**Background**

We are an inspection service company, and we build our own field equipment. Our technicians need a low robot base that carries a laptop and a camera through offices, plant rooms and storage aisles. It is a differential-drive base: two driven wheels, steered by their difference in speed.

**Goals**

- Carry 3 kg, lashed on, at 0.5 m/s. Climb 10° ramps, speeding up at 0.5 m/s².
- Turn on the spot within a circle of 800 mm.
- Run for 6 hours at an average of 40 W.
- Count travel in increments of 1 mm or finer.
- Take commands from the laptop over USB, and leave a port for later sensors.
- Have a latching stop control at least 150 mm above the floor, within reach when loaded. From full speed on a level floor, the base stops within 100 mm.
- Let one person change the battery without tools, leaving no live supply end bare on the base.

**Constraints**

- At most 450 mm long, 420 mm wide and 240 mm high, to pass under desks and racks.
- At most 14 kg with the battery, without the load.
- At least 12 mm clear of the floor everywhere but at the wheels.
- Power comes from the sealed lead-acid block that we already stock and charge: 12 V, 26 Ah, 175 × 166 × 125 mm, 8.4 kg, with two M5 posts along one 166 mm side.
- Dry indoor use on carpet and hard floors, 5 to 35 °C.
- Ten a year, at about €1,500 each without the battery.
- A small welding and machining shop makes it. There is no money for moulds or press tools, and the tumbler that breaks sharp edges takes pieces up to 300 mm long.

# The design

**What the base has to push and carry**

1. **Design loads.** I expect 12 kg with the battery, so 15 kg loaded. A 10° ramp takes 15 × 9.81 × sin 10° = 26 N, speeding up takes 15 × 0.5 = 7.5 N, and I allow 6.5 N for carpet. That is 40 N, or 20 N × 0.0625 m = 1.25 N m at each 125 mm wheel. Each driven wheel carries about 50 N standing. I design for 150 N upward with a shock factor of three, and 50 N sideways.

**Where 8.4 kg of battery goes**

2. **Two driven wheels in front, one caster behind.** Three wheels always touch the floor. Four would need suspension, or would lift one on a carpet edge. The caster's swivel is 315 mm behind the axle. Its plate hangs 24.5 mm under the tray, so that the tray stands level.

3. **Battery close behind the driven axle.** Its middle lies 61 mm back, so 61/315 = 19% of its weight goes to the caster. At the middle of the frame, 153 mm back, that would be 49%, and the driven wheels would grip less on ramps. This place also leaves 184 mm of open tray behind the battery for the load.

4. **Tray between the wheels.** A tray above 125 mm wheels, with 5 mm of clearance, would put the battery's top at 262 mm, over the limit. Hung between them, with its underside at 94.5 mm, the top is at 227 mm.

5. **Welded aluminium angle.** Two rails of 50.8 × 38.1 × 3.2 mm angle and two 28 × 6 mm end bars make the tray. The wide legs carry the battery and the controller; the load lies across the upright edges. The welded frame weighs about 1.15 kg. Steel in the same sections would weigh 3.3 kg and bring the base to 14.2 kg, over the limit. Stock angle also suits the price: it needs no folding.

**Torque without encoders**

6. **Stepper motors.** Geared DC motors would need encoders to count travel. The price aim decides for two NEMA 23 steppers, 55 mm long, run open loop.

7. **One 4 : 1 belt stage.** Driven directly, a wheel would have at most the motor's 1.1 N m holding torque against the 1.25 N m needed, and would move π × 125/200 = 2.0 mm a step. With 18 and 72 teeth, a step is 0.49 mm. At 0.5 m/s the motor turns at 306 rpm, where I estimate at least 0.42 N m; 0.42 × 4 × 0.95 = 1.6 N m at the wheel.

8. **Belt size.** A GT3 belt of 3 mm pitch, 285 mm long and 6 mm wide, fits centres of 70.3 mm. Its pull is 0.42 N m / 8.6 mm = 49 N, against a working limit of 120 N. The motor slides 0.5 mm either way to tension it, so there is no idler. Each pulley has one flange, on opposite sides, so the belt is never forced over one.

**Keeping axle and belt true on a welded frame**

9. **One side plate carries both axle and motor.** The belt's pull closes within this 7 mm plate. An axle fixed to the rail, with the motor elsewhere, would let weld distortion into the centre distance.

10. **Holes made after welding.** An 8 mm mount plate on each rail gives depth for threads and dowels, which 3.2 mm of rail does not. Two 5 mm dowels locate each side plate; an M5 and an M6 screw only clamp it. All these holes are finished in one jig after welding, so both axles share one line.

11. **Stub axles with scooter wheels.** A bought 125 × 24 mm wheel runs on two 608 bearings. The large pulley has a third, so belt pull stays off the wheel. Four capped steel pegs reach between the wheel's twelve spokes and drive it. They stand 20.5 mm from the axle's middle, where the spokes leave 2 × 20.5 × sin 15° − 2.4 = 8.2 mm, so the 9 mm rubber caps are squeezed by 0.4 mm a side. At its weakest section, 8 mm with a 3.3 mm bore, the stainless axle sees (150 × 23.5 + 50 × 62.5)/48.8 = 136 MPa in bending. The end screw, tightened to 2 kN, adds 2,000/41.7 = 48 MPa; the steel yields at about 240 MPa. Fatigue at the 0.2 mm root radius isn't shown, and has to be worked out before release.

**Stopping, and taking the battery out**

12. **Stop button beside the battery.** A bracket on the left rail holds the button's top at 210 mm, ahead of the load. One contact cuts the bridge supply. The other shuts the soft start and the gate drivers, and drops relays that lay 1.5 ohms across each motor phase. I estimate 29 N of braking at full speed: ½ × 15 × 0.5² / 29 N = 65 mm, or nearer 60 mm, since the force grows to 37 N as the base slows.

13. **Battery boxed in, not bolted.** Two cleats and two rubber buffers hold it by its lower edge. That would not keep it in when the base is carried, so a strap hooks into the cleats' slots and stays closed over it. With the strap's buckle opened by hand, the battery lifts straight out. A rubber boot covers each post. Its connector points upward and should part at about 25 N, under a third of the battery's 82 N weight. A 7.5 A fuse sits on the battery itself, so the unfused lead never leaves it.

14. **Controller under the rails.** On the tray, its 104 mm length would take over half the load space. The case has a closed top, with vents in its end walls. It has two motor sockets, a USB socket and a 25-pole sensor port. The motor leads run below the rails; the supply loom is clipped to the left rail.

**Making ten a year**

- Rails, end bars and caster plate: sawn stock. The 372 mm rails do not fit the tumbler, so their ends are chamfered on the mill.
- Mount plates, cleats, bracket and controller case: laser-cut, folded where needed, and tumbled.
- Side plates and wheel pulleys: milled. Axles, spacers and caps: turned.
- Pads and buffers: cut from 4 mm rubber sheet.
- Control board: 1.6 mm FR4.
- Bought: motors, small pulleys, belts, wheels, bearings, caster, connectors, switches, battery strap, boots and wedges.

**Assembly and service**

1. Weld the frame in a flat jig; drill, ream and tap the drive holes; press in the dowels; rivet on the caster.
2. Fit axle and motor to each side plate, hang it on its dowels and screw it fast.
3. Slide on the large pulley and the belt, put the small pulley in through the loop, and tension. Add spacer, wheel, cap and screw.
4. Close the controller, screw it under the rails, and plug in the motors.
5. Fit switches and loom, glue in the pads and buffers, then set in the battery, strap it down and plug it in last.
6. Test directions and the stop with the wheels raised.

One M5 screw releases a wheel, and the belt is then in reach.

**Check against the brief**

The belt guards asked for below are not yet in the model that follows; they hold up its release, and so do the buyer's answers and the other changes named.

- 3 kg at 0.5 m/s, 10° ramp: 1.6 N m estimated against 1.25 N m needed; to be tested, with grip on dusty ramps.
- Turning circle: the rear corners sweep 359 mm, so 718 mm across, of 800 mm allowed; met for the base itself. A 350 × 240 mm laptop behind the battery sweeps √(175² + 385²) = 423 mm, or 846 mm across; missed with one that large. Will the buyer settle for √(400² − 175²) − 145 = 214 mm of depth at that width?
- Six hours at 40 W: 240 Wh of a nominal 312 Wh, but the block gives less at 3.3 A and 5 °C; to be worked out from its data sheet, then tested.
- Travel increment: π × 125/800 = 0.49 mm against 1 mm; met while no step is lost.
- USB and sensor port: a type B socket and a 25-pole one; met in hardware, commands to be tested.
- Stop control: latching, 210 mm high against 150 mm, and ahead of the load; met. Stopping distance up to ½ × 15.6 × 0.5² / 29 N = 67 mm against 100 mm, to be tested.
- Battery change: the live plug leaves with the battery, and the strap opens by hand. The posts are bolted, so I supply each spare with its own leads, fuse and plug, and a boot for each post, all fitted beforehand; met without tools. The 25 N release is to be tested.
- Size: 418 mm long with the caster trailing, 369 mm wide, 235 mm high, against 450, 420 and 240 mm; met. The strap's buckle stands 8.5 mm above the battery, where 13 mm are free.
- Mass: 12 kg, estimated; the pieces as modelled add up to 12.6 kg, still under 14 kg; met. Loaded, that is 15.6 kg, and each driven wheel then needs 1.25 × 15.6/15 = 1.3 N m of the estimated 1.6 N m.
- Floor clearance: on a flat floor 18.5 mm under the caster's fork and 26.5 mm under the side plates, where 12 mm is asked; met. The crest of a 10° ramp rises 99 × 231 × sin 10° / 330 = 12 mm towards the plates' rear corners and leaves 14.5 mm; met there too, and scraping is to be tested. Wheels of 100 mm would leave only 2 mm, hence the 125 mm.
- Battery: 177.5 × 168.5 mm between cleats and buffers for the block's 175 × 166 mm; met.
- Environment: nothing is sealed against water, so dry rooms only, as asked; temperature to be tested.
- Price: not costed; parts and shop hours must be added up against €1,500 first. Stock angle, open-loop motors, scooter wheels and the lack of moulds serve it.

Weak spots, which stay open:

- A jammed wheel can load the belt to 1.1 N m / 8.6 mm = 128 N, over its 120 N. A 9 mm belt must replace the 6 mm one; both pulleys' faces have room for it.
- Belt pull acts 18.5 mm out on the motor shaft, so tension must be checked against the motor's rating.
- There is no holding brake: unpowered on a 10° ramp, the base creeps at an estimated 0.07 m/s. Two rubber wedges, not in the model yet, must come with the base and ride with the load, to hold both driven wheels there, since the base would swing round a single one.
- Lost steps go unnoticed: will the buyer have travel counted that way? If not, the motors need encoders. The belts have no guards. Each side plate must get one that keeps fingers out of the belt; its room beside the wheel has to be worked out.
- There is no deck, so loads must span the rails, which a small camera can't: a deck plate has to be drawn. A laptop deeper than 190 mm overhangs the rear.

design.py (build123d, millimetres) builds the pieces and their assembly, and ends with product, the parts list, where each made piece names the folder of its shop programs. Its other words: bodies: what moves as one, the first standing still; joins: how the copies of a body hold; joints: a tree, each at 0 in the pose drawn; couples: gears, screws, belts and cables; rolls: how it runs on the floor; cables: drawn only; order: each copy with the way it comes from, and how far; show: about six seconds of the product at work; set: formed after fitting; along: threaded on before the wire is fixed; carries: the load of its use; yearly: how many are made in a year; spec: the ratings, loads, sizes and flows of such a product; drives: what moves each axis; tools: tool points with their payload. Part 1 of 3:

FILE: design.py
"""Differential-drive robot base: welded aluminium tray, two stepper drives with toothed belts, a caster and a controller."""
from math import acos, atan2, cos, degrees, hypot, pi, radians, sin, tan

from build123d import *

# The wheel axis lies at y = 0; forward is +y, and the caster is at the rear.

# Frame
FRAME_W, FRAME_L, FRAME_FRONT, FRAME_Z = 237, 372, 33, 94.5
RAIL_W, RAIL_H, RAIL_T = 50.8, 38.1, 3.2  # angle 2 x 1.5 x 1/8 inch
RIVETS_FROM_EDGE, RIVETS_Y, RIVET_PITCH = 13.5, -157, 8  # two blind rivets in the left rail
BAR_H, BAR_T = 28, 6
MOUNT_L, MOUNT_H, MOUNT_T, MOUNT_SLANT, MOUNT_FRONT = 122, 45, 8, 12, 12
MOUNT_STEP, MOUNT_STEP_Y, MOUNT_CORNER_R = 14, -69, 2  # the rear of the lower edge steps up behind the oval window
CASTER_PLATE_W, CASTER_HANG = 66, 24.5  # an offcut of the rails' angle behind the end bar; it hangs so far under the bar that the tray stands level
MOUNT_WELD, TACK_WELD, CASTER_WELD, CORNER_WELD, RIPPLE = (7, 32), (4.5, 12), (3.2, 62), (3, 6), 3.5  # unground TIG beads: leg and length
MOUNT_WELD_DOWN, TACK_Y = 16.5, -20
FRAME_REAR = FRAME_FRONT - FRAME_L
TRAY_Z = FRAME_Z + RAIL_T
BAR_L = FRAME_W - 2 * RAIL_T
CASTER_PLATE_Y = FRAME_REAR - RAIL_T

WHEEL_D, WHEEL_W, WHEEL_X = 125, 24, 153.5  # smaller wheels would let the side plates scrape on the crest of a ramp
TYRE_W, TYRE_WIDEST_R, TYRE_SEAM = 25, 49.5, 0.4
RIM_D, RIM_BORE, BOSS_D, HUB_BORE = 92, 86, 27, 18
SPOKES, SPOKE_T, SPOKE_SUNK, SPOKE_ANGLE = 12, 2.4, 1.5, 20
WEB_Z, WEB_T = 16, 3
ANCHOR_D, ANCHOR_T, WINDOW_R, WINDOW_W, WINDOW_L = 111, 6, 50.5, 5.5, 13
BEARING_D, BEARING_BORE, BEARING_W = 22, 8, 7
INNER_RING_D, OUTER_RING_BORE = 12.5, 13
SEAT_D = BEARING_D - 0.08  # the nylon hub and the acetal pulley grip the outer rings
AXLE_Z = WHEEL_D / 2

# Side plate, about the wheel axis: its x runs forward, its y up
PLATE_T, NOSE_R, PLATE_TOP, PLATE_REAR, PLATE_KINK, PLATE_HEEL = 7, 36, 49, -122, 22, -99
PLATE_SHOULDER, PLATE_CORNER_R = -6, 5
OVAL_AT, OVAL_L, OVAL_H, OVAL_TIP_R = (-93, 37), 39, 12, 2.6
PLATE_REAR_SCREW, PLATE_BUTTON_SCREW = (-58, 37), (-33, 37)
MOUNT_TAPS = [(PLATE_REAR_SCREW, 5), (PLATE_BUTTON_SCREW, 6)]  # tapped after welding, in the jig of the dowel holes
TAP_RUN_OUT, DRILL_RUN_OUT = 2.5, 5  # so far tap and drill pass the mount plate, into the rail
FLOAT_HOLE = {5: 5.8, 6: 7}  # ISO 273 coarse: the dowels alone locate the side plate, and its two screws only clamp it
DOWELS, DOWEL_D, DOWEL_L = [(-10, 42), (-68, 42)], 5, 16  # reamed in line after welding, they set both axles on one line and take the drive's torque
DOWEL_FIT, DOWEL_SEAT, DOWEL_SLOT = 0.02, 5.3, 1  # so much tight in the frame and loose in the side plate, whose rear seat is a short slot
EDGE_BREAK = 0.3
PLATE_X = FRAME_W / 2 + MOUNT_T
MOUNT_TOP = FRAME_Z + RAIL_H - AXLE_Z

# Stub axle
SPIGOT_D, SPIGOT_L, SPIGOT_SEAT, SPIGOT_PLAY = 10, 3, 3.5, 0.03
AXLE_FLANGE_D, AXLE_FLANGE_L, STANDOFF_D = 19, 4.5, 12
JOURNAL_D = BEARING_BORE - 0.01  # g6 for the standing inner rings of the 608 bearings
AXLE_SHORT, AXLE_LEAD_IN = 1, 0.4  # the axle ends short of the cap, so the screw clamps the rings
ROOT_R = 0.2
AXLE_PIN_AT, AXLE_PIN_D, AXLE_PIN_L, AXLE_PIN_SEAT, AXLE_PIN_HOLE = (0, -7.6), 2.5, 8, 4.5, 2.6  # keeps the axle from turning with its screws
AXLE_THREAD, AXLE_DRILLED = 11, 14  # both ends
SPACER_BORE, CAP_T, CAP_BORE = 8.2, 2, 5.3
PULLEY_BEARING_X = 142  # a third 608 carries the wheel pulley, under the belt
STANDOFF_L = PULLEY_BEARING_X - PLATE_X - PLATE_T
AXLE_L = WHEEL_X + WHEEL_W - AXLE_SHORT - PLATE_X - PLATE_T
SPACER_L, PULLEY_SPACER_L = WHEEL_W - 2 * BEARING_W, WHEEL_X - PULLEY_BEARING_X - BEARING_W

# Motor: NEMA 23
MOTOR_AT = (-70, -6.5)
MOTOR_W, MOTOR_HOLES, MOTOR_HOLE_D, MOTOR_FLANGE_T = 56.4, 47.14, 5.1, 5
PILOT_D, PILOT_H, PILOT_SEAT_D = 38.1, 1.6, 38.2
TAKE_UP = 1  # the pilot slides in its seat, and the flange under its washers; the belt's tolerance and tension need 0.4 of the 0.6 that lies beyond nominal
MOTOR_WASHER = (9, 4.3, 0.8)  # ISO 7089 M4
SHAFT_D, SHAFT_L, SHAFT_FLAT, SHAFT_FLAT_L = 6.35, 21, 0.5, 15
FRONT_CAP_L, CORE_L, REAR_CAP_L = 9.5, 32.5, 13
FLUTE_AT, FLUTE_R, FLUTE_EDGE_R, FLANGE_CORNER_R = 18, 5, 2, 4.5
TIE_AT, TIE_L, TIE_SUNK = (15, 24.5), 45, 3
ROTOR_D, ROTOR_TEETH, ROTOR_CUP_L, MAGNET_D, MAGNET_L = 35, 50, 14, 30, 3
POLES, POLE_W, SHOE_D, YOKE_D, SLOT_OPENING, AIR_GAP = 8, 6, 38, 50, 2.5, 0.15
COIL_R, COIL_H, COIL_T, COIL_ROOM = 19.2, 4.5, 3.2, 4
FRONT_BEARING_Z, REAR_BEARING_Z, WAVE_T, REAR_HOLE_D = -7.5, -51.5, 0.8, 16
BOOT_D, BOOT_L, BOOT_BLOCK = 14.5, 22, (20, 7, 12)
LEAD_D = 8
MOTOR_L = FRONT_CAP_L + CORE_L + REAR_CAP_L
BOOT_Z = REAR_CAP_L / 2 - MOTOR_L

# Belt stage: GT3 of 3 pitch, 18 to 72 teeth, belt 285 x 6
BELT_PITCH, PITCH_LINE, GROOVE_D, GROOVE_DEPTH = 3, 0.38, 2, 1.2
SMALL_TEETH, LARGE_TEETH = 18, 72
BELT_X, BELT_W, BELT_T, BELT_TOOTH_D = 142, 6, 1.2, 1.7
SMALL_X, SMALL_HUB_D, SMALL_HUB_L, SMALL_FACE, SMALL_FLANGE_D, SMALL_FLANGE_T = 134, 13.5, 6, 11.5, 22.5, 1.2
SET_SCREW_L = 4
RELIEF_CUT_D, RELIEF_CUT_OUT = 3, 0.9  # eases the tips of the teeth
LARGE_FLANGE_D, LARGE_FLANGE_T, LARGE_FACE, LARGE_SHOULDER_D, LARGE_SHOULDER_L = 71, 1.5, 12.5, 64, 0.8
LARGE_BORE, LARGE_PLAY = 19, 0.2  # the pulley is caught between its bearing and the wheel
PEGS, PEG_D, PEG_L, PEG_R, PEG_HOLE_D, PEG_SEAT = 4, 5, 24, 20.5, 4.9, 11.5  # steel pegs in the pulley reach in between the spokes
PEG_CAP_D, PEG_CAP_L, PEG_CAP_NOSE = 9, 14.5, 3  # their rubber caps are squeezed 0.4 a side, and take up the spokes' scatter without backlash
SMALL_D = SMALL_TEETH * BELT_PITCH / pi - 2 * PITCH_LINE
LARGE_D = LARGE_TEETH * BELT_PITCH / pi - 2 * PITCH_LINE
SMALL_L = SMALL_HUB_L + SMALL_FACE + SMALL_FLANGE_T
LARGE_L = LARGE_FLANGE_T + LARGE_FACE + LARGE_SHOULDER_L
LARGE_X = WHEEL_X - LARGE_PLAY - LARGE_L
LARGE_SEAT_L = PULLEY_BEARING_X + BEARING_W - LARGE_X
PEG_ANGLE, BELT_ANGLE = 180 / SPOKES, degrees(atan2(MOTOR_AT[1], MOTOR_AT[0]))

# Caster
CASTER_Y, CASTER_TRAIL, CASTER_HOLES = -315, 15, 47
CASTER_WHEEL_D, CASTER_WHEEL_W, CASTER_TREAD_R = 51, 20, 4.5
CASTER_FLANGE_T, CASTER_FLANGE_W, CASTER_FLANGE_L, CASTER_FLANGE_FLAT = 2, 59, 35, 28
FORK_D, FORK_T, FORK_GAP, FORK_TOP, FORK_SKIRT, FORK_EYE_R = 35, 1.6, 21, -7, -21, 7
FORK_HORN = 24
RACE_D, RACE_BALL, KINGPIN_D, KINGPIN_HEAD_D = 24, 4, 8, 20
CASTER_RIVET_D, CASTER_RIVET_HEAD = 5, (8, 3)
POP_D, POP_HOLE_D, POP_HEAD, POP_TAIL = 3.2, 3.3, (6.4, 1), (4.4, 4.5)  # blind rivets through the flange
FLANGE_RIM = (1, 0.6)
CASTER_Z = TRAY_Z - CASTER_HANG
CASTER_DROP = CASTER_Z - CASTER_WHEEL_D / 2

# Controller case, about the middle of its underside
BOX_W, BOX_L, BOX_H, BOX_Y = 169, 104, 52, -187
SHEET_T, BEND_R = 1.5, 1.5
LAP_W, LAP_H, PAN_PLAY = 14, 47.5, 0.3
CASE_SCREW_X, CASE_SCREW_Z, CASE_PILOT_D, CASE_CLEAR_D = 76.5, 26, 2.7, 4.2
HANGER_X, HANGER_Y, CLINCH_HOLE_D = 75, 28, 5.4
VENT_W, VENT_L, VENT_PITCH = 3, 24, 8
REAR_VENTS, REAR_VENTS_AT, FRONT_VENTS, FRONT_VENTS_AT = 8, (-36, 24), 4, (54, 33)  # air enters low at the rear, and leaves high under the battery; the top is shut
INLET_AT, INLET_PINS, ELBOW_Z, ELBOW_L = (-54, 12), 5, 22, 24  # an angled plug, which stays below the rails' edges
PANEL_HOLE_D, SWITCH_HOLE = 16.2, (19.2, 12.9)  # 16 mm panel parts and a 21 x 15 rocker
LAMP_X, LAMP_Z, LAMP_D = 5, 26, 3
PAD_W, PAD_L, PAD_Y, PAD_T, STUD_H, STUDS = 156, 92, -1, 1, 1.2, (44, 37)
BOX_Z = FRAME_Z - BOX_H
WALL_Y = BOX_L / 2 - SHEET_T - PAN_PLAY
BEND_OUT = BEND_R + SHEET_T

# Board and its sockets
BOARD_W, BOARD_REAR, BOARD_FRONT, BOARD_T, BOARD_Z, BOARD_CORNER_R = 158, -38, 48.2, 1.6, 8, 2
BOARD_HOLES, BOARD_HOLE_D, STANDOFF_HOLE_D = [(x, y) for x in (-74, 74) for y in (-32, 40)], 3.5, 4.2
DA15_SHELL, DA15_SCREWS, DB25_SHELL, DB25_SCREWS, SHELL_H = 24.7, 33.3, 38.4, 47.04, 7.9  # D-sub standard
SHELL_L, SHELL_ROOM, PORT_H, PORT_STACK, PORT_DEPTH, PORT_EAR = 6, 1.05, 6.3, 15.88, 12.5, 2.95
MOTOR_PORT_X, IO_PORT_X, POST_HOLE_D, POST_L = 16, -42.5, 3.5, 4.8
LOCK_BACK, LOCK_HOLE_D, LOCK_D, LOCK_L = 9.12, 3.2, 3.1, 3.2  # board locks of the housed right-angle D-sub, behind its flange and in line with its screws
USB_X, USB_Y, USB_SIZE, USB_WINDOW = 60, -40, (12, 16, 11), (18, 15)  # USB type B, behind a window of the rear wall that takes the plug's grip
POWER_HEADER_AT, POWER_PITCH, LAMP_HEADER_AT = (-30, -21), 3.96, (5, -30)  # JST VH and XH
POWER_PIN_D, USB_LEGS, USB_LEG_D, USB_LEG_BACK = 1.7, 12.04, 2.3, 10.3  # holes for their legs
BOARD_TOP = BOARD_Z + BOARD_T
PORT_Y = WALL_Y - SHEET_T
PORT_Z = BOARD_TOP + PORT_H
PORTS = [(MOTOR_PORT_X, PORT_Z, DA15_SHELL, DA15_SCREWS), (MOTOR_PORT_X, PORT_Z + PORT_STACK, DA15_SHELL, DA15_SCREWS), (IO_PORT_X, PORT_Z, DB25_SHELL, DB25_SCREWS)]
LOCKS = {x: [(x + s * screws / 2, PORT_Y - LOCK_BACK) for s in (-1, 1)] for x, _, _, screws in PORTS}

# Moulded motor plug, from the face that meets the jack posts
HOOD_W, HOOD_T, HOOD_L, NECK_W, NECK_L, RELIEF_L, RELIEF_D = 41, 15, 25, 16, 41, 63, 13
THUMB_D, THUMB_L = 5.5, 15

# Battery: 12 V 26 Ah block. A strap stays closed over it; with that open, it lifts straight out
BATTERY_W, BATTERY_L, BATTERY_H = 175, 166, 125
LID_BAND, LID_TOP, LID_INSET, NOTCH = 13, 13, 2, 27
TERMINAL_D, TERMINAL_H = 11, 5
MARK_X, MARK_D, MARK_DEPTH = -50, 13, 0.8  # a round recess beside each post
LUG_T, LUG_L, LUG_D, WASHER_T = 0.8, 20, 5.6, 0.5
POST_BOOT_D, POST_BOOT_H, POST_BOOT_WALL = 15, 11, 1.5  # one covers each post
CUSHION_W, CUSHION_L, CUSHION_T, CUSHION_X = 16, 160, 4, 77  # rubber strips under the battery
CLEAT_L, CLEAT_HOOK, CLEAT_H, CLEAT_T, CLEAT_PLAY = 150, 21, 18, 3, 1.25  # two cleats and two buffers box the battery in, below the rails' edges
BUFFER_W, BUFFER_H, BUFFER_X = 12, 20, 78  # of the same rubber, on the front bar: they take the battery's push in a collision
STRAP_SLOT = (27, 4)  # in each cleat, for a hook of the battery's strap
STRAP_W, STRAP_T, STRAP_HOOK_W, STRAP_BEAD = 25, 1.5, 22, (1.5, 1)
BUCKLE, BUCKLE_LAP = (44, 31, 7), 5  # it laps so far over the middle, where the strap's left half clicks in from the side
FUSE_AT, FUSE_SIZE, FUSE_TAPE = (-33, 89), (11, 36, 14), 1  # on the battery's terminal side, so that the unfused lead has both ends on the battery
BATTERY_Y, BATTERY_Z = FRAME_FRONT - BAR_T - CUSHION_T - CLEAT_PLAY - BATTERY_L / 2, TRAY_Z + CUSHION_T
CASE_W, CASE_L = BATTERY_W - 1, BATTERY_L - 1
CASE_H = BATTERY_H - LID_BAND - LID_TOP
TERMINALS = [((NOTCH - BATTERY_W) / 2, side * (BATTERY_L - NOTCH) / 2) for side in (-1, 1)]
TERMINAL_TOP = CASE_H + LID_BAND + TERMINAL_H
CLEAT_X, CLEAT_Y = BATTERY_W / 2 + CLEAT_PLAY, BATTERY_Y - BATTERY_L / 2 - CLEAT_PLAY

# Switch bracket on the left rail, about the top of its shelf: it holds the stop button out beside the battery and clear of the payload
SHELF_Y, SHELF_Z, SHELF_W, SHELF_L, SKIRT_H = -66, 189.5, 45, 72, 28
BRACKET_T, BRACKET_H = 2.5, 77
STOP_AT, SWITCH_AT, STOP_TABS, SWITCH_TABS, STOP_DEPTH, SWITCH_DEPTH = (-25, 18), (-25, -18), (6, 8), 7, 23, 17.1
GROMMET_AT, GROMMET_HOLE_D, GROMMET_BORE, GROMMET_LIP = (-18, -41), 11, 8, (14, 2)
CLIP_AT, CLIP_W, CLIP_BORE, CLIP_Z = (8, -59), 14, 6.5, 5
LEG_X = BRACKET_T - BAR_L / 2

# Battery connector on the bracket's leg: its plug pulls out upward, the way that the battery leaves
SOCKET_AT, POLE_PITCH, POLE_H, SOCKET_L, MATED_L, TONGUE = (26, -6), 7.9, 8.4, 24.6, 41.2, (5.5, 3)  # Powerpole 15, from the socket's mouth
WING_OUT, WING_W, WING_T = 13, 11, 2
WING_AT = (SOCKET_AT[0] - WING_OUT, SOCKET_AT[1] - SOCKET_L / 2)

# Clip for the loom, on the left rail's two rivets
LOOM_FOOT, LOOM_AHEAD, LOOM_Z = (16, 18, CASTER_FLANGE_T), 10, 11
LOOM_X = RIVETS_FROM_EDGE - FRAME_W / 2

CLEAR = {4: 4.5}
PITCH = {3: 0.5, 4: 0.7, 5: 0.8, 6: 1}
UP, DOWN = (Align.CENTER, Align.CENTER, Align.MIN), (Align.CENTER, Align.CENTER, Align.MAX)


def polar(radius, angle):
    return radius * cos(radians(angle)), radius * sin(radians(angle))


def groove_radius(tip_d):
    """The circle on which a pulley's round grooves lie."""
    return tip_d / 2 - GROOVE_DEPTH + GROOVE_D / 2


def turned(*outline):
    """A solid of revolution about z from its (radius, z) corners."""
    with BuildPart(mode=Mode.PRIVATE) as solid:
        with BuildSketch(Plane.XZ) as section:
            Polygon(*outline, align=None)
        revolve(section.sketch, axis=Axis.Z)
    return solid.part


# ---------------------------------------------------------------- frame


def rail_holes(side):
    """(x, y, diameter) from the rail's heel: the controller's screws, and the left rail's rivets."""
    holes = [(side * (HANGER_X - FRAME_W / 2), BOX_Y + y, CLEAR[4]) for y in (-HANGER_Y, HANGER_Y)]
    return holes + [(RIVETS_FROM_EDGE + s * RIVET_PITCH / 2, RIVETS_Y, POP_HOLE_D) for s in (-1, 1) if side < 0]


def rail(side):
    with BuildPart() as part:
        with BuildSketch(Plane.XZ.offset(-FRAME_FRONT)):
            Rectangle(RAIL_W, RAIL_T, align=(Align.MAX, Align.MIN))
            Rectangle(RAIL_T, RAIL_H, align=(Align.MAX, Align.MIN))
        extrude(amount=FRAME_L)
        sawn = part.faces().filter_by(Axis.Y).edges()  # the inner two at each end lie against the end bar
        chamfer([e for e in sawn if RAIL_T not in (round(-e.center().X, 1), round(e.center().Z, 1))], EDGE_BREAK)
        if side < 0:
            mirror(about=Plane.YZ, mode=Mode.REPLACE)
        for x, y, d in rail_holes(side):
            with Locations((x, y, RAIL_T)):
                Hole(d / 2)
        with BuildSketch(Plane.YZ):
            with Locations((0, AXLE_Z - FRAME_Z)), Locations(*DOWELS):
                Circle((DOWEL_D - DOWEL_FIT) / 2)
        extrude(amount=RAIL_T, both=True, mode=Mode.SUBTRACT)
        for (y, z), size in MOUNT_TAPS:
            with Locations(Plane((0, y, z + AXLE_Z - FRAME_Z), z_dir=(side, 0, 0))):
                Hole(size / 2, TAP_RUN_OUT)
                Hole((size - PITCH[size]) / 2, DRILL_RUN_OUT)
    return part.part


def make_right_rail():
    return rail(1)


def make_left_rail():
    return rail(-1)


def make_end_bar():
    with BuildPart() as part:
        with BuildSketch(Plane.YZ):
            Rectangle(BAR_T, BAR_H)
        extrude(amount=BAR_L / 2, both=True)
    return part.part


def mount_outline():
    lean, low, rear = tan(radians(MOUNT_SLANT)), MOUNT_TOP - MOUNT_H, MOUNT_FRONT - MOUNT_L
    with BuildSketch(mode=Mode.PRIVATE) as outline:
        Polygon((MOUNT_FRONT, MOUNT_TOP), (rear, MOUNT_TOP), (rear - (MOUNT_H - MOUNT_STEP) * lean, low + MOUNT_STEP),
                (MOUNT_STEP_Y - MOUNT_STEP, low + MOUNT_STEP), (MOUNT_STEP_Y, low), (MOUNT_FRONT - MOUNT_H * lean, low), align=None)
        fillet(outline.vertices(), MOUNT_CORNER_R)
    return outline.sketch


def make_mount_plate():
    with BuildPart() as part:
        with BuildSketch():
            add(mount_outline())
            for at, size in MOUNT_TAPS:
                with Locations(at):
                    Circle(size / 2, mode=Mode.SUBTRACT)
            with Locations(*DOWELS):
                Circle((DOWEL_D - DOWEL_FIT) / 2, mode=Mode.SUBTRACT)
        extrude(amount=MOUNT_T)
    return part.part


def make_caster_plate():
    """From the angle's heel."""
    with BuildPart() as part:
        with BuildSketch(Plane.YZ):
            Rectangle(RAIL_W, RAIL_T, align=Align.MIN)
            Rectangle(RAIL_T, RAIL_H, align=Align.MIN)
        extrude(amount=CASTER_PLATE_W / 2, both=True)
        with Locations((0, CASTER_Y - CASTER_PLATE_Y, RAIL_T)), GridLocations(CASTER_HOLES, 0, 2, 1):
            Hole(POP_HOLE_D / 2)
    return part.part


def weld_bead(leg, length):
    """A rippled fillet along z, in the corner between +x and +y."""
    count, valley = round((length - leg) / RIPPLE), 0.9 * leg
    dips = [(valley, (length - leg) * (k / count - 0.5)) for k in range(count + 1)]
    with BuildPart() as part:
        with BuildSketch(Plane.XZ):
            with BuildLine():
                for a, b in zip(dips, dips[1:]):
                    ThreePointArc(a, (leg, (a[1] + b[1]) / 2), b)
                RadiusArc(dips[-1], (0, length / 2), -1.2 * leg)
                Line((0, length / 2), (0, -length / 2))
                RadiusArc((0, -length / 2), dips[0], -1.2 * leg)
            make_face()
        revolve(axis=Axis.Z, revolution_arc=90)
    return part.part


def make_battery_cleat():
    """From its inside corner; turned over, it serves the other side."""
    with BuildPart() as part:
        with BuildSketch():
            with Locations((-CLEAT_L, CLEAT_L)):
                RectangleRounded(2 * (CLEAT_L + CLEAT_T), 2 * (CLEAT_L + CLEAT_T), 2 * CLEAT_T)
                RectangleRounded(2 * CLEAT_L, 2 * CLEAT_L, CLEAT_T, mode=Mode.SUBTRACT)
            with Locations((-CLEAT_HOOK, CLEAT_L)):
                Rectangle(CLEAT_L, 2 * CLEAT_L, align=(Align.MIN, Align.MAX), mode=Mode.INTERSECT)
        extrude(amount=CLEAT_H / 2, both=True)
        with BuildSketch(Plane.YZ):
            with Locations((BATTERY_Y - CLEAT_Y, 0)):
                SlotOverall(*STRAP_SLOT)
        extrude(amount=CLEAT_T, mode=Mode.SUBTRACT)
    return part.part


def bracket_leg():
    """The flat of the switch bracket's leg below its bend, in y and z."""
    with BuildSketch(mode=Mode.PRIVATE) as leg:
        with Locations((0, -BRACKET_H)):
            Rectangle(SHELF_L, BRACKET_H - 2 * BRACKET_T, align=(Align.CENTER, Align.MIN))
        fillet(leg.vertices().group_by(Axis.Y)[0], BRACKET_T)
        for at, d in ((GROMMET_AT, GROMMET_HOLE_D), (WING_AT, CLINCH_HOLE_D)):
            with Locations(at):
                Circle(d / 2, mode=Mode.SUBTRACT)
    return leg.sketch


def shelf_holes():
    with BuildSketch(mode=Mode.PRIVATE) as holes:
        with Locations(STOP_AT):
            Circle(PANEL_HOLE_D / 2)
        with Locations(SWITCH_AT):
            Rectangle(*SWITCH_HOLE)
    return holes.sketch


def make_switch_bracket():
    with BuildPart() as part:
        with BuildSketch(Plane.XZ):
            with Locations(((BRACKET_T - SHELF_W) / 2, -SKIRT_H)):
                RectangleRounded(SHELF_W + BRACKET_T, 2 * SKIRT_H, 2 * BRACKET_T)
                RectangleRounded(SHELF_W - BRACKET_T, 2 * (SKIRT_H - BRACKET_T), BRACKET_T, mode=Mode.SUBTRACT)
                Rectangle(2 * SHELF_W, SKIRT_H, align=(Align.CENTER, Align.MAX), mode=Mode.SUBTRACT)
            with Locations((0, -2 * BRACKET_T)):
                Rectangle(SHELF_W, SKIRT_H, align=(Align.CENTER, Align.MAX), mode=Mode.SUBTRACT)
        extrude(amount=SHELF_L / 2, both=True)
        with BuildSketch(Plane.YZ):
            add(bracket_leg())
        extrude(amount=BRACKET_T)
        extrude(shelf_holes(), amount=BRACKET_T, dir=(0, 0, -1), mode=Mode.SUBTRACT)
    return part.part


def make_battery_pad():
    with BuildPart() as part:
        with BuildSketch():
            RectangleRounded(CUSHION_W, CUSHION_L, 3)
        extrude(amount=CUSHION_T)
    return part.part


def make_battery_buffer():
    with BuildPart() as part:
        with BuildSketch():
            RectangleRounded(BUFFER_W, BUFFER_H, 2)
        extrude(amount=CUSHION_T)
    return part.part


# ---------------------------------------------------------------- drive unit


def side_plate_outline():
    tangent = degrees(atan2(PLATE_TOP, PLATE_SHOULDER) - acos(NOSE_R / hypot(PLATE_TOP, PLATE_SHOULDER)))
    corners = [(PLATE_SHOULDER, PLATE_TOP), (PLATE_REAR, PLATE_TOP), (PLATE_REAR, PLATE_KINK), (PLATE_HEEL, -NOSE_R)]
    with BuildSketch(mode=Mode.PRIVATE) as outline:
        with BuildLine():
            FilletPolyline(polar(NOSE_R, tangent), *corners, (0, -NOSE_R), radius=PLATE_CORNER_R)
            ThreePointArc((0, -NOSE_R), (NOSE_R, 0), polar(NOSE_R, tangent))
        make_face()
    return outline.sketch


def oval_window():
    """An oval of four arcs."""
    a, b, tip = OVAL_L / 2, OVAL_H / 2, OVAL_TIP_R
    flank = (a * a + b * b - 2 * a * tip) / (2 * (b - tip))
    x, y, _ = Vector(a - tip, 0) + Vector(a - tip, flank - b).normalized() * tip
    with BuildSketch(mode=Mode.PRIVATE) as oval:
        with BuildLine():
            for s in (1, -1):
                ThreePointArc((s * x, -s * y), (s * a, 0), (s * x, s * y))
                ThreePointArc((s * x, s * y), (0, s * b), (-s * x, s * y))
        make_face()
    return oval.sketch.moved(Location(OVAL_AT))


def pilot_seat():
    """A short slot along the belt, for the NEMA 23 pilot."""
    with BuildSketch(mode=Mode.PRIVATE) as seat:
        with Locations(MOTOR_AT):
            SlotCenterToCenter(TAKE_UP, PILOT_SEAT_D, rotation=BELT_ANGLE)
    return seat.sketch


def dowel_slot():
    with BuildSketch(mode=Mode.PRIVATE) as slot:
        with Locations(DOWELS[1]):
            SlotCenterToCenter(DOWEL_SLOT, DOWEL_D + DOWEL_FIT)
    return slot.sketch


def side_plate(side):
    with BuildPart() as part:
        with BuildSketch():
            add(side_plate_outline())
            add(oval_window(), mode=Mode.SUBTRACT)
        extrude(amount=PLATE_T)
        chamfer(part.faces().filter_by(Plane.XY).edges(), EDGE_BREAK)
        with BuildSketch():
            add(pilot_seat())
            with Locations(MOTOR_AT), GridLocations(MOTOR_HOLES, MOTOR_HOLES, 2, 2):
                Circle(4 / 2)  # M4 on the NEMA 23 square
        extrude(amount=PLATE_T, mode=Mode.SUBTRACT)
        with Locations((0, 0, PLATE_T)):
            CounterBoreHole(CLEAR[4] / 2, SPIGOT_D / 2, SPIGOT_SEAT)
            for at, size in MOUNT_TAPS:
                with Locations(at):
                    Hole(FLOAT_HOLE[size] / 2)
            with Locations(AXLE_PIN_AT):
                Hole((AXLE_PIN_D - DOWEL_FIT) / 2, AXLE_PIN_SEAT)
        with BuildSketch() as dowel_seats:
            add(dowel_slot())
            with Locations(DOWELS[0]):
                Circle((DOWEL_D + DOWEL_FIT) / 2)
        extrude(amount=DOWEL_SEAT, mode=Mode.SUBTRACT)
        dowel_mouths = [e for e in part.faces().sort_by(Axis.Z)[0].edges() if dowel_seats.sketch.distance_to(e.center()) < EDGE_BREAK]
        axle_mouth = [e for e in part.edges().filter_by(GeomType.CIRCLE) if e.is_closed and (e.radius, e.arc_center.Z) == (SPIGOT_D / 2, PLATE_T)]
        pilot_mouth = part.faces().sort_by(Axis.Z)[0].inner_wires().sort_by(SortBy.LENGTH)[-1]
        chamfer(axle_mouth + dowel_mouths + list(pilot_mouth.edges()), EDGE_BREAK)
        if side < 0:
            mirror(about=Plane.YZ, mode=Mode.REPLACE)
    return part.part


def make_right_side_plate():
    return side_plate(1)


def make_left_side_plate():
    return side_plate(-1)


def make_axle():
    with BuildPart() as part:
        Cylinder((SPIGOT_D - SPIGOT_PLAY) / 2, SPIGOT_L, align=DOWN)
        Cylinder(AXLE_FLANGE_D / 2, AXLE_FLANGE_L, align=UP)
        Cylinder(STANDOFF_D / 2, STANDOFF_L, align=UP)
        Cylinder(JOURNAL_D / 2, AXLE_L, align=UP)
        rims = part.edges().filter_by(GeomType.CIRCLE).group_by(Axis.Z)
        chamfer(rims[0] + rims[-1], AXLE_LEAD_IN)
        fillet([part.edges().filter_by(GeomType.CIRCLE).filter_by_position(Axis.Z, z - 0.1, z + 0.1).sort_by(SortBy.RADIUS)[0] for z in (0, AXLE_FLANGE_L, STANDOFF_L)], ROOT_R)
        for end, thread in ((Plane.XY.offset(AXLE_L), 5), (Plane((0, 0, -SPIGOT_L), z_dir=(0, 0, -1)), 4)):
            with Locations(end):
                Hole(thread / 2, AXLE_THREAD)
                Hole((thread - PITCH[thread]) / 2, AXLE_DRILLED)
        with Locations((*AXLE_PIN_AT, AXLE_FLANGE_L)):
            Hole(AXLE_PIN_HOLE / 2)
    return part.part


def ring(outside, bore, length, broken=0):
    """A plain ring; broken is the diameter whose two edges are chamfered."""
    with BuildPart() as part:
        with BuildSketch():
            Circle(outside / 2)
            Circle(bore / 2, mode=Mode.SUBTRACT)
        extrude(amount=length)
        if broken:
            chamfer([e for e in part.edges().filter_by(GeomType.CIRCLE) if e.radius == broken / 2], EDGE_BREAK)
    return part.part


def make_bearing_spacer():
    return ring(STANDOFF_D, SPACER_BORE, SPACER_L, STANDOFF_D)


def make_pulley_spacer():
    return ring(STANDOFF_D, SPACER_BORE, PULLEY_SPACER_L, STANDOFF_D)


def make_axle_cap():
    return ring(STANDOFF_D, CAP_BORE, CAP_T, STANDOFF_D)


def toothed(tip_d, teeth, z):
    """A pulley's section: round grooves with eased mouths."""
    with BuildSketch(Plane.XY.offset(z), mode=Mode.PRIVATE) as section:
        Circle(tip_d / 2)
        with PolarLocations(groove_radius(tip_d), teeth):
            Circle(GROOVE_D / 2, mode=Mode.SUBTRACT)
        with PolarLocations(tip_d / 2 + RELIEF_CUT_OUT, teeth):
            Circle(RELIEF_CUT_D / 2, mode=Mode.SUBTRACT)
    return section.sketch


def make_motor_pulley():
    with BuildPart() as part:
        Cylinder(SMALL_HUB_D / 2, SMALL_HUB_L, align=UP)
        extrude(toothed(SMALL_D, SMALL_TEETH, SMALL_HUB_L), amount=SMALL_FACE)
        with Locations((0, 0, SMALL_L)):
            Cylinder(SMALL_FLANGE_D / 2, SMALL_FLANGE_T, align=DOWN)
            Hole(SHAFT_D / 2)  # H7 for the 1/4 inch motor shaft
        chamfer(part.edges().filter_by(GeomType.CIRCLE).group_by(Axis.Z)[0], EDGE_BREAK)
        with Locations((0, 0, SMALL_HUB_L / 2)), PolarLocations(0, 2, angular_range=180):
            Cylinder(3 / 2, SMALL_HUB_D, rotation=(0, 90, 0), align=UP, mode=Mode.SUBTRACT)  # M3 set screws
    return part.part


def make_wheel_pulley():
    with BuildPart() as part:
        Cylinder(LARGE_FLANGE_D / 2, LARGE_FLANGE_T, align=UP)
        extrude(toothed(LARGE_D, LARGE_TEETH, LARGE_FLANGE_T), amount=LARGE_FACE)
        Cylinder(LARGE_SHOULDER_D / 2, LARGE_L, align=UP)
        Hole(LARGE_BORE / 2)
        Cylinder(SEAT_D / 2, LARGE_SEAT_L, align=UP, mode=Mode.SUBTRACT)  # 608 seat
        chamfer(part.edges().filter_by(GeomType.CIRCLE).group_by(Axis.Z)[0].sort_by(SortBy.RADIUS)[0], EDGE_BREAK)
        with Locations((0, 0, LARGE_L)), PolarLocations(PEG_R, PEGS, PEG_ANGLE):
            CounterSinkHole(PEG_HOLE_D / 2, PEG_HOLE_D / 2 + EDGE_BREAK, PEG_SEAT, 90)
    return part.part


def make_peg_cap():
    with BuildPart() as part:
        Cylinder(PEG_CAP_D / 2, PEG_CAP_L, align=UP)
        fillet(part.edges().sort_by(Axis.Z)[-1], PEG_CAP_NOSE)
        Cylinder(PEG_HOLE_D / 2, PEG_L - PEG_SEAT, align=UP, mode=Mode.SUBTRACT)
    return part.part


def make_belt():
    """About the wheel axis, with the motor along +x. Its teeth are drawn on the free runs only."""
    centres, large, small = hypot(*MOTOR_AT), LARGE_D / 2, SMALL_D / 2
    wrap = degrees(acos((large - small) / centres))
    run = centres * sin(radians(wrap))
    with BuildPart() as part:
        with BuildSketch():
            for more, mode in ((BELT_T, Mode.ADD), (0, Mode.SUBTRACT)):
                a, b = Vector(polar(large + more, wrap)), Vector(centres, 0) + Vector(polar(small + more, wrap))
                with BuildLine():
                    Line(a, b)
                    ThreePointArc(b, (centres + small + more, 0), (b.X, -b.Y))
                    Line((b.X, -b.Y), (a.X, -a.Y))
                    ThreePointArc((a.X, -a.Y), (-large - more, 0), a)
                make_face(mode=mode)
            for side in (1, -1):
                with Locations(Rot(0, 0, side * wrap)):
                    with Locations(*[(large - BELT_T / 4, -side * k * BELT_PITCH) for k in range(4, int(run / BELT_PITCH) - 1)]):
                        Circle(BELT_TOOTH_D / 2)
        extrude(amount=BELT_W)
    return part.part


def anchor_ring():
    """The pierced ring of the hub that the tyre is cast through."""
    with BuildSketch(Plane.XY.offset((WHEEL_W - ANCHOR_T) / 2), mode=Mode.PRIVATE) as outline:
        Circle(ANCHOR_D / 2)
        Circle(RIM_BORE / 2, mode=Mode.SUBTRACT)
        with PolarLocations(WINDOW_R, SPOKES, 180 / SPOKES):
            RectangleRounded(WINDOW_W, WINDOW_L, 1.5, mode=Mode.SUBTRACT)
    return outline.sketch


def make_wheel_hub():
    with BuildPart() as part:
        with BuildSketch():
            Circle(RIM_D / 2)
            Circle(RIM_BORE / 2, mode=Mode.SUBTRACT)
            Circle(BOSS_D / 2)
        extrude(amount=WHEEL_W)
        with Locations((0, 0, WEB_Z)):
            Cylinder(RIM_D / 2, WEB_T, align=UP)
        with BuildSketch(Plane.XY.offset(SPOKE_SUNK)):
            with PolarLocations((RIM_BORE + BOSS_D) / 4, SPOKES):
                Rectangle((RIM_BORE - BOSS_D) / 2 + 2, SPOKE_T)
        extrude(amount=WHEEL_W - 2 * SPOKE_SUNK)
        extrude(anchor_ring(), amount=ANCHOR_T)
        Hole(HUB_BORE / 2)
        with Locations((0, 0, 0), (0, 0, WHEEL_W - BEARING_W)):  # 608 seats
            Cylinder(SEAT_D / 2, BEARING_W, align=UP, mode=Mode.SUBTRACT)
        mouths = [e for e in part.edges().filter_by(GeomType.CIRCLE) if e.is_closed and e.radius in (SEAT_D / 2, RIM_BORE / 2) and round(e.arc_center.Z) in (0, WHEEL_W)]
        chamfer(mouths, EDGE_BREAK)
    return part.part


def make_tyre():
    mid = WHEEL_W / 2
    with BuildPart() as part:
        with BuildSketch(Plane.XZ):
            with Locations((TYRE_WIDEST_R, mid)):
                Ellipse(WHEEL_D / 2 - TYRE_WIDEST_R, TYRE_W / 2)
            with Locations((RIM_D / 2, mid)):
                Rectangle(WHEEL_D, WHEEL_D, align=(Align.MIN, Align.CENTER), mode=Mode.INTERSECT)
            with Locations((WHEEL_D / 2, mid)):
                Circle(TYRE_SEAM / 2, mode=Mode.SUBTRACT)  # the mould's parting line
        revolve(axis=Axis.Z)
        extrude(anchor_ring(), amount=ANCHOR_T, mode=Mode.SUBTRACT)
    return part.part


# ---------------------------------------------------------------- stepper motor, from its mounting face, shaft along +z


def motor_section(z):
    """The square body with its four fluted corners."""
    with BuildSketch(Plane.XY.offset(z), mode=Mode.PRIVATE) as section:
        Rectangle(MOTOR_W, MOTOR_W)
        with GridLocations(2 * FLUTE_AT + MOTOR_W, 2 * FLUTE_AT + MOTOR_W, 2, 2):
            RectangleRounded(MOTOR_W, MOTOR_W, FLUTE_R, mode=Mode.SUBTRACT)
        fillet([v for v in section.vertices() if max(abs(v.X), abs(v.Y)) > MOTOR_W / 2 - 0.1], FLUTE_EDGE_R)
    return section.sketch


TIES = [Rot(0, 0, 90 * k) * Pos(*TIE_AT) for k in range(4)]


def make_motor_front_cap():
    with BuildPart() as part:
        extrude(motor_section(0), amount=-FRONT_CAP_L)
        with BuildSketch():
            RectangleRounded(MOTOR_W, MOTOR_W, FLANGE_CORNER_R)
            with GridLocations(MOTOR_HOLES, MOTOR_HOLES, 2, 2):
                Circle(MOTOR_HOLE_D / 2, mode=Mode.SUBTRACT)
        extrude(amount=-MOTOR_FLANGE_T)
        Cylinder(PILOT_D / 2, PILOT_H, align=UP)
        Hole(STANDOFF_D / 2)
        with Locations((0, 0, -FRONT_CAP_L)):
            Cylinder(BEARING_D / 2, FRONT_CAP_L + FRONT_BEARING_Z + BEARING_W, align=UP, mode=Mode.SUBTRACT)
        with BuildSketch(Plane.XY.offset(-FRONT_CAP_L)):
            Circle(YOKE_D / 2)
            Circle(BOSS_D / 2, mode=Mode.SUBTRACT)
        extrude(amount=COIL_ROOM, mode=Mode.SUBTRACT)
        with Locations(*TIES):
            CounterBoreHole(3.2 / 2, 5.8 / 2, TIE_SUNK)
    return part.part


def make_motor_stator():
    with BuildPart() as part:
        extrude(motor_section(-FRONT_CAP_L), amount=-CORE_L)
        with BuildSketch(Plane.XY.offset(-FRONT_CAP_L)):
            Circle(YOKE_D / 2)
            Circle(SHOE_D / 2, mode=Mode.SUBTRACT)
            with PolarLocations(YOKE_D / 2, POLES):
                Rectangle(YOKE_D - ROTOR_D, POLE_W, mode=Mode.SUBTRACT)
            with PolarLocations(SHOE_D / 2, POLES, 180 / POLES):
                Rectangle(POLE_W, SLOT_OPENING)
            Circle(ROTOR_D / 2 + AIR_GAP)
            with Locations(*TIES):
                Circle(3.2 / 2)
        extrude(amount=-CORE_L, mode=Mode.SUBTRACT)
    return part.part


def make_motor_coil():
    with BuildPart() as part:
        with BuildSketch(Plane.YZ.offset(COIL_R)):
            RectangleRounded(POLE_W + 2 * COIL_T, CORE_L + 2 * COIL_T, COIL_T)
            Rectangle(POLE_W, CORE_L, mode=Mode.SUBTRACT)
        extrude(amount=COIL_H)
    return part.part


def make_motor_rear_cap():
    face = REAR_CAP_L - MOTOR_L
    with BuildPart() as part:
        extrude(motor_section(face), amount=-REAR_CAP_L)
        chamfer(part.edges().group_by(Axis.Z)[0], 0.6)
        Hole(REAR_HOLE_D / 2)
        with Locations((0, 0, face)):
            Cylinder(BEARING_D / 2, face - REAR_BEARING_Z + WAVE_T, align=DOWN, mode=Mode.SUBTRACT)
            with Locations(*TIES):
                Hole(3 / 2, REAR_CAP_L - 4)
        with BuildSketch(Plane.XY.offset(face)):
            Circle(YOKE_D / 2)
            Circle(BOSS_D / 2, mode=Mode.SUBTRACT)
        extrude(amount=2 - REAR_CAP_L, mode=Mode.SUBTRACT)
        with Locations(Plane((0, -MOTOR_W / 2, BOOT_Z), z_dir=(0, -1, 0))):
            Hole(LEAD_D / 2, POLE_W)
    return part.part


def make_motor_rotor():
    middle = -FRONT_CAP_L - CORE_L / 2
    with BuildPart() as part:
        Cylinder((SHAFT_D - 0.01) / 2, SHAFT_L, align=UP)
        chamfer(part.edges().sort_by(Axis.Z)[-1], EDGE_BREAK)
        with Locations((SHAFT_D / 2 - SHAFT_FLAT, 0, SHAFT_L)):
            Box(SHAFT_D, SHAFT_D, SHAFT_FLAT_L, align=(Align.MIN, Align.CENTER, Align.MAX), mode=Mode.SUBTRACT)
        Cylinder((BEARING_BORE - 0.04) / 2, -REAR_BEARING_Z, align=DOWN)
        with Locations((0, 0, FRONT_BEARING_Z - 0.05)):
            Cylinder(STANDOFF_D / 2, FRONT_BEARING_Z - REAR_BEARING_Z - BEARING_W - 0.1, align=DOWN)
        with Locations((0, 0, middle)):
            Cylinder(MAGNET_D / 2, MAGNET_L)
        for way in (1, -1):  # two toothed cups, half a tooth apart
            with BuildSketch(Plane.XY.offset(middle + way * MAGNET_L / 2)):
                Circle(ROTOR_D / 2)
                with PolarLocations(ROTOR_D / 2, ROTOR_TEETH, way * 90 / ROTOR_TEETH):
                    Circle(0.6, mode=Mode.SUBTRACT)
            extrude(amount=way * ROTOR_CUP_L)
    return part.part


def make_motor_bearing():
    return ring(BEARING_D, BEARING_BORE, BEARING_W)


def make_motor_wave_washer():
    return ring(BEARING_D - 0.4, REAR_HOLE_D + 1, WAVE_T)


def make_motor_boot():
    """Along +z from the rear cap's side."""
    width, length, depth = BOOT_BLOCK
    with BuildPart() as part:
        with BuildSketch():
            RectangleRounded(width, depth, 2)
        extrude(amount=length)
        with Locations((0, 0, length)):
            Cylinder(BOOT_D / 2 - 1.2, BOOT_L - length, align=UP)
            with Locations(*[(0, 0, k * 4) for k in range(4)]):
                Cylinder(BOOT_D / 2, 3, align=UP)
        Hole(LEAD_D / 2 + 0.1)
    return part.part


# ---------------------------------------------------------------- caster, from the top of its flange


def make_caster_flange():
    tip, flat, half = CASTER_FLANGE_W / 2, CASTER_FLANGE_FLAT / 2, CASTER_FLANGE_L / 2
    with BuildPart() as part:
        with BuildSketch() as diamond:
            Polygon((tip, 0), (flat, half), (-flat, half), (-tip, 0), (-flat, -half), (flat, -half), align=None)
            fillet(diamond.vertices(), 2)
        extrude(amount=-CASTER_FLANGE_T - FLANGE_RIM[1])
        with BuildSketch(Plane.XY.offset(-CASTER_FLANGE_T)):  # inside its pressed rim
            add(diamond.sketch)
            offset(amount=-FLANGE_RIM[0])
        extrude(amount=-FLANGE_RIM[1], mode=Mode.SUBTRACT)
        with GridLocations(CASTER_HOLES, 0, 2, 1):
            Hole(POP_HOLE_D / 2)
        Cylinder(FORK_D / 2 - 1, -FORK_TOP - 1, align=DOWN)  # upper race
        with Locations((0, 0, FORK_TOP + RACE_BALL / 2)):
            Torus(RACE_D / 2, RACE_BALL / 2 - 0.03)  # the ring of loose balls
        Cylinder(KINGPIN_D / 2, FORK_T + 1 - FORK_TOP, align=DOWN)
        with Locations((0, 0, FORK_TOP - FORK_T - 0.1)):
            Cone(KINGPIN_HEAD_D / 2 - 3, KINGPIN_HEAD_D / 2, 3, align=DOWN)  # lower race, riveted on the kingpin
    return part.part


def fork_section(z, front, rear):
    """A pear-shaped section of the pressed fork, from the radii of its two ends."""
    angle = degrees(acos((front - rear) / FORK_HORN))
    (ay, ax), (by, bx) = polar(front, angle), polar(rear, angle)
    with BuildSketch(Plane.XY.offset(z), mode=Mode.PRIVATE) as section:
        with BuildLine():
            ThreePointArc((-ax, ay), (0, -front), (ax, ay))
            Line((ax, ay), (bx, FORK_HORN + by))
            ThreePointArc((bx, FORK_HORN + by), (0, FORK_HORN + rear), (-bx, FORK_HORN + by))
            Line((-bx, FORK_HORN + by), (-ax, ay))
        make_face()
    return section.sketch


def make_caster_fork():
    leg = FORK_GAP / 2 + FORK_T
    levels = [(FORK_TOP, FORK_D / 2), (FORK_SKIRT, FORK_D / 2), (FORK_EYE_R + 2 - CASTER_DROP, leg), (-CASTER_DROP - FORK_EYE_R - 1, leg)]
    with BuildPart() as part:
        loft([fork_section(z, front, leg) for z, front in levels], ruled=True)
        loft([fork_section(min(z, FORK_TOP - FORK_T), front - FORK_T, leg - FORK_T) for z, front in levels], ruled=True, mode=Mode.SUBTRACT)
        with BuildSketch(Plane.YZ):
            eye = Vector(CASTER_TRAIL, -CASTER_DROP)
            rear, front = eye + Vector(FORK_EYE_R, 0), eye + Vector(polar(FORK_EYE_R, 210))
            with BuildLine():
                Polyline(front, (-4, FORK_SKIRT - 6), (-FORK_D / 2 - 1, FORK_SKIRT + 1), (-FORK_D / 2 - 1, 0), (CASTER_TRAIL, 0), (rear.X, FORK_SKIRT), rear)
                ThreePointArc(rear, eye - Vector(0, FORK_EYE_R), front)
            make_face()
            with Locations(eye):
                Circle(CASTER_RIVET_D / 2, mode=Mode.SUBTRACT)
        extrude(amount=FORK_D, both=True, mode=Mode.INTERSECT)
        Hole(KINGPIN_D / 2 + 0.05)
    return part.part


def make_caster_rivet():
    head_d, head_h = CASTER_RIVET_HEAD
    with BuildPart() as part:
        Cylinder(head_d / 2, FORK_GAP + 2 * FORK_T + 2 * head_h)
        fillet(part.edges().filter_by(GeomType.CIRCLE), head_h / 2)
        Cylinder(head_d, FORK_GAP + 2 * FORK_T, mode=Mode.SUBTRACT)
        Cylinder(CASTER_RIVET_D / 2, FORK_GAP + 2 * FORK_T)
    return part.part

def make_flange_rivet():
    """A blind rivet as set, from under its head."""
    (head_d, head_h), (tail_d, tail_l), grip = POP_HEAD, POP_TAIL, CASTER_FLANGE_T + RAIL_T
    with BuildPart() as part:
        Cylinder(head_d / 2, head_h, align=DOWN)
        fillet(part.edges().sort_by(Axis.Z)[0], 0.8 * head_h)
        Cylinder(POP_HOLE_D / 2, grip + tail_l, align=UP)
        with Locations((0, 0, grip)):
            Cone(tail_d / 2, POP_D / 2, tail_l / 2, align=UP)
        with Locations((0, 0, -head_h)):
            Cylinder(POP_D / 4, grip, align=UP, mode=Mode.SUBTRACT)
    return part.part


def make_caster_wheel():
    radius, half, bore = CASTER_WHEEL_D / 2, CASTER_WHEEL_W / 2, CASTER_RIVET_D / 2 + 0.05
    crown = Vector(radius - CASTER_TREAD_R, 0) + Vector(polar(CASTER_TREAD_R, 65))
    with BuildPart() as part:
        with BuildSketch(Plane.XZ):
            with BuildLine():
                tread = ThreePointArc((crown.X, -crown.Y), (radius, 0), crown)
                TangentArc(crown, (FORK_EYE_R, half - 0.4), tangent=tread % 1)
                TangentArc((crown.X, -crown.Y), (FORK_EYE_R, 0.4 - half), tangent=-(tread % 0))
                Polyline((FORK_EYE_R, half - 0.4), (FORK_EYE_R - 2, half + 0.3), (bore, half + 0.3), (bore, -half - 0.3), (FORK_EYE_R - 2, -half - 0.3), (FORK_EYE_R, 0.4 - half))
            make_face()
        revolve(axis=Axis.Z)
    return part.part


# ---------------------------------------------------------------- controller


def d_shape(width, height):
    """The outline of a D-sub shell."""
    with BuildSketch(mode=Mode.PRIVATE) as shell:
        Trapezoid(width + 0.8, height, 80, rotation=180)
        fillet(shell.vertices(), 2.4)
    return shell.sketch


def port_wall():
    """The openings of the pan's forward wall, in x and z."""
    with BuildSketch(mode=Mode.PRIVATE) as holes:
        for x, z, shell, screws in PORTS:
            with Locations((x, z)):
                add(d_shape(shell + 2 * SHELL_ROOM, SHELL_H + 2 * SHELL_ROOM))
                with GridLocations(screws, 0, 2, 1):
                    Circle(POST_HOLE_D / 2)
        with Locations(FRONT_VENTS_AT), GridLocations(VENT_PITCH, 0, FRONT_VENTS, 1):
            SlotOverall(VENT_L, VENT_W, rotation=90)
        with Locations((-CASE_SCREW_X, CASE_SCREW_Z), (CASE_SCREW_X, CASE_SCREW_Z)):
            Circle(CASE_PILOT_D / 2)
    return holes.sketch


def lamp_wall():
    """The openings of the pan's rear wall, in x and z."""
    with BuildSketch(mode=Mode.PRIVATE) as holes:
        with Locations((LAMP_X, LAMP_Z)):
            Circle(LAMP_D / 2 + 0.05)
        with Locations((USB_X, BOARD_TOP + USB_SIZE[2] / 2)):
            RectangleRounded(*USB_WINDOW, 2)
        with Locations(REAR_VENTS_AT), GridLocations(VENT_PITCH, 0, REAR_VENTS, 1):
            SlotOverall(VENT_L, VENT_W, rotation=90)
        with Locations((-CASE_SCREW_X, CASE_SCREW_Z), (CASE_SCREW_X, CASE_SCREW_Z)):
            Circle(CASE_PILOT_D / 2)
    return holes.sketch


def cover_top():
    """The holes of the cover's top, which its nuts and the inlet fill."""
    with BuildSketch(mode=Mode.PRIVATE) as holes:
        with GridLocations(2 * HANGER_X, 2 * HANGER_Y, 2, 2):
            Circle(CLINCH_HOLE_D / 2)
        with Locations(INLET_AT):
            Circle(PANEL_HOLE_D / 2)
    return holes.sketch


def channel(width, height):
    """A bent U of the case's sheet, standing on its base."""
    with BuildSketch(mode=Mode.PRIVATE) as section:
        with Locations((0, height)):
            RectangleRounded(width, 2 * height, BEND_OUT)
            RectangleRounded(width - 2 * SHEET_T, 2 * (height - SHEET_T), BEND_R, mode=Mode.SUBTRACT)
            Rectangle(width, height, align=(Align.CENTER, Align.MIN), mode=Mode.SUBTRACT)
    return section.sketch


def make_controller_pan():
    with BuildPart() as part:
        with BuildSketch(Plane.YZ):
            add(channel(2 * WALL_Y, BOX_H - SHEET_T))
        extrude(amount=BOX_W / 2 - BEND_OUT - PAN_PLAY, both=True)
        Box(BOX_W - 2 * (SHEET_T + PAN_PLAY), 2 * (WALL_Y - BEND_OUT - SHEET_T), SHEET_T, align=UP)
        for holes, way in ((port_wall(), -1), (lamp_wall(), 1)):
            with BuildSketch(Plane.XZ):
                add(holes)
            extrude(amount=way * BOX_L, mode=Mode.SUBTRACT)
        with Locations(*BOARD_HOLES):
            Hole(STANDOFF_HOLE_D / 2)
    return part.part


def make_controller_cover():
    with BuildPart() as part:
        with BuildSketch(Plane((0, 0, BOX_H), x_dir=(1, 0, 0), z_dir=(0, 1, 0))):
            add(channel(BOX_W, BOX_H))
        extrude(amount=BOX_L / 2 - BEND_OUT, both=True)
        with Locations((0, 0, BOX_H)):
            Box(BOX_W - 2 * (BEND_OUT + SHEET_T), 2 * WALL_Y, SHEET_T, align=DOWN)
        with BuildSketch():  # four flanges that lap round the pan
            with PolarLocations(BOX_W / 2, 2):
                add(channel(BOX_L, LAP_W), rotation=90)
        extrude(amount=LAP_H)
        with BuildSketch(Plane.XZ):
            with Locations((-CASE_SCREW_X, CASE_SCREW_Z), (CASE_SCREW_X, CASE_SCREW_Z)):
                Circle(CASE_CLEAR_D / 2)
        extrude(amount=BOX_L, both=True, mode=Mode.SUBTRACT)
        with BuildSketch(Plane.XY.offset(BOX_H)):
            add(cover_top())
        extrude(amount=-SHEET_T, mode=Mode.SUBTRACT)
    return part.part


def make_control_board():
    with BuildPart() as part:
        with BuildSketch():
            with Locations((0, (BOARD_FRONT + BOARD_REAR) / 2)):
                RectangleRounded(BOARD_W, BOARD_FRONT - BOARD_REAR, BOARD_CORNER_R)
            with Locations(*BOARD_HOLES):
                Circle(BOARD_HOLE_D / 2, mode=Mode.SUBTRACT)
            with Locations(POWER_HEADER_AT), GridLocations(0, POWER_PITCH, 1, 4):
                Circle(POWER_PIN_D / 2, mode=Mode.SUBTRACT)
            with Locations((USB_X, USB_Y + USB_LEG_BACK)), GridLocations(USB_LEGS, 0, 2, 1):
                Circle(USB_LEG_D / 2, mode=Mode.SUBTRACT)
            with Locations(*LOCKS[MOTOR_PORT_X], *LOCKS[IO_PORT_X]):
                Circle(LOCK_HOLE_D / 2, mode=Mode.SUBTRACT)
        extrude(amount=BOARD_T)
    return part.part


def make_studded_pad():
    """Self-adhesive rubber mat; its pyramid studs stand along +z."""
    with BuildPart() as part:
        Box(PAD_W, PAD_L, PAD_T + STUD_H, align=UP)
        for plane, length, count in ((Plane.XZ, PAD_W, STUDS[0]), (Plane.YZ, PAD_L, STUDS[1])):
            with BuildSketch(plane):
                with Locations((0, PAD_T)), GridLocations(length / count, 0, count + 1, 1):
                    Polygon((0, 0), (STUD_H, 1.5 * STUD_H), (-STUD_H, 1.5 * STUD_H), align=None)
            extrude(amount=PAD_W, both=True, mode=Mode.SUBTRACT)
    return part.part


def d_socket(shell, screws, ports):
    """A right-angle D-sub socket on the board's top, its flange at y = 0."""
    with BuildPart() as part:
        Box(screws + 2 * PORT_EAR, PORT_DEPTH * (ports + 1) / 2, 2 * PORT_H + (ports - 1) * PORT_STACK, align=(Align.CENTER, Align.MAX, Align.MIN))
        with Locations((0, -LOCK_BACK)), GridLocations(screws, 0, 2, 1):
            Cylinder(LOCK_D / 2, LOCK_L, align=DOWN)  # board locks, soldered in
        chamfer(part.edges().group_by(Axis.Z)[0], 2 * EDGE_BREAK)
        for k in range(ports):
            with BuildSketch(Plane.XZ):
                with Locations((0, PORT_H + k * PORT_STACK)):
                    add(d_shape(shell, SHELL_H))
            extrude(amount=-SHELL_L)
            with BuildSketch(Plane.XZ):
                with Locations((0, PORT_H + k * PORT_STACK)), GridLocations(screws, 0, 2, 1):
                    Circle(3 / 2)
            extrude(amount=SHELL_L, mode=Mode.SUBTRACT)
            pins = round(shell / 2.77) - 1
            with BuildSketch(Plane.XZ.offset(-SHELL_L)):
                for row, count in ((1, pins), (-1, pins - 1)):
                    with Locations((0, PORT_H + k * PORT_STACK + row * 1.42)), GridLocations(2.77, 0, count, 1):
                        Circle(0.55)
            extrude(amount=SHELL_L - 1, mode=Mode.SUBTRACT)
    return part.part


def make_motor_sockets():
    return d_socket(DA15_SHELL, DA15_SCREWS, 2)


def make_io_socket():
    return d_socket(DB25_SHELL, DB25_SCREWS, 1)


def make_usb_socket():
    width, depth, height = USB_SIZE
    with BuildPart() as part:
        Box(width, depth, height, align=(Align.CENTER, Align.MAX, Align.MIN))
        with BuildSketch(Plane.XZ):
            with Locations((0, height / 2)):
                Rectangle(8.5, 7.8)
                Rectangle(5.6, 3.2, mode=Mode.SUBTRACT)
        extrude(amount=9, mode=Mode.SUBTRACT)
    return part.part


def make_jack_post():
    with BuildPart() as part:
        with BuildSketch():
            RegularPolygon(4.75 / 2, 6, major_radius=False)
            Circle(3 / 2, mode=Mode.SUBTRACT)
        extrude(amount=POST_L)
        Cylinder(4.5 / 2, 0.8, align=UP)
        Cylinder(3 / 2, SHELL_L, align=DOWN)
    return part.part
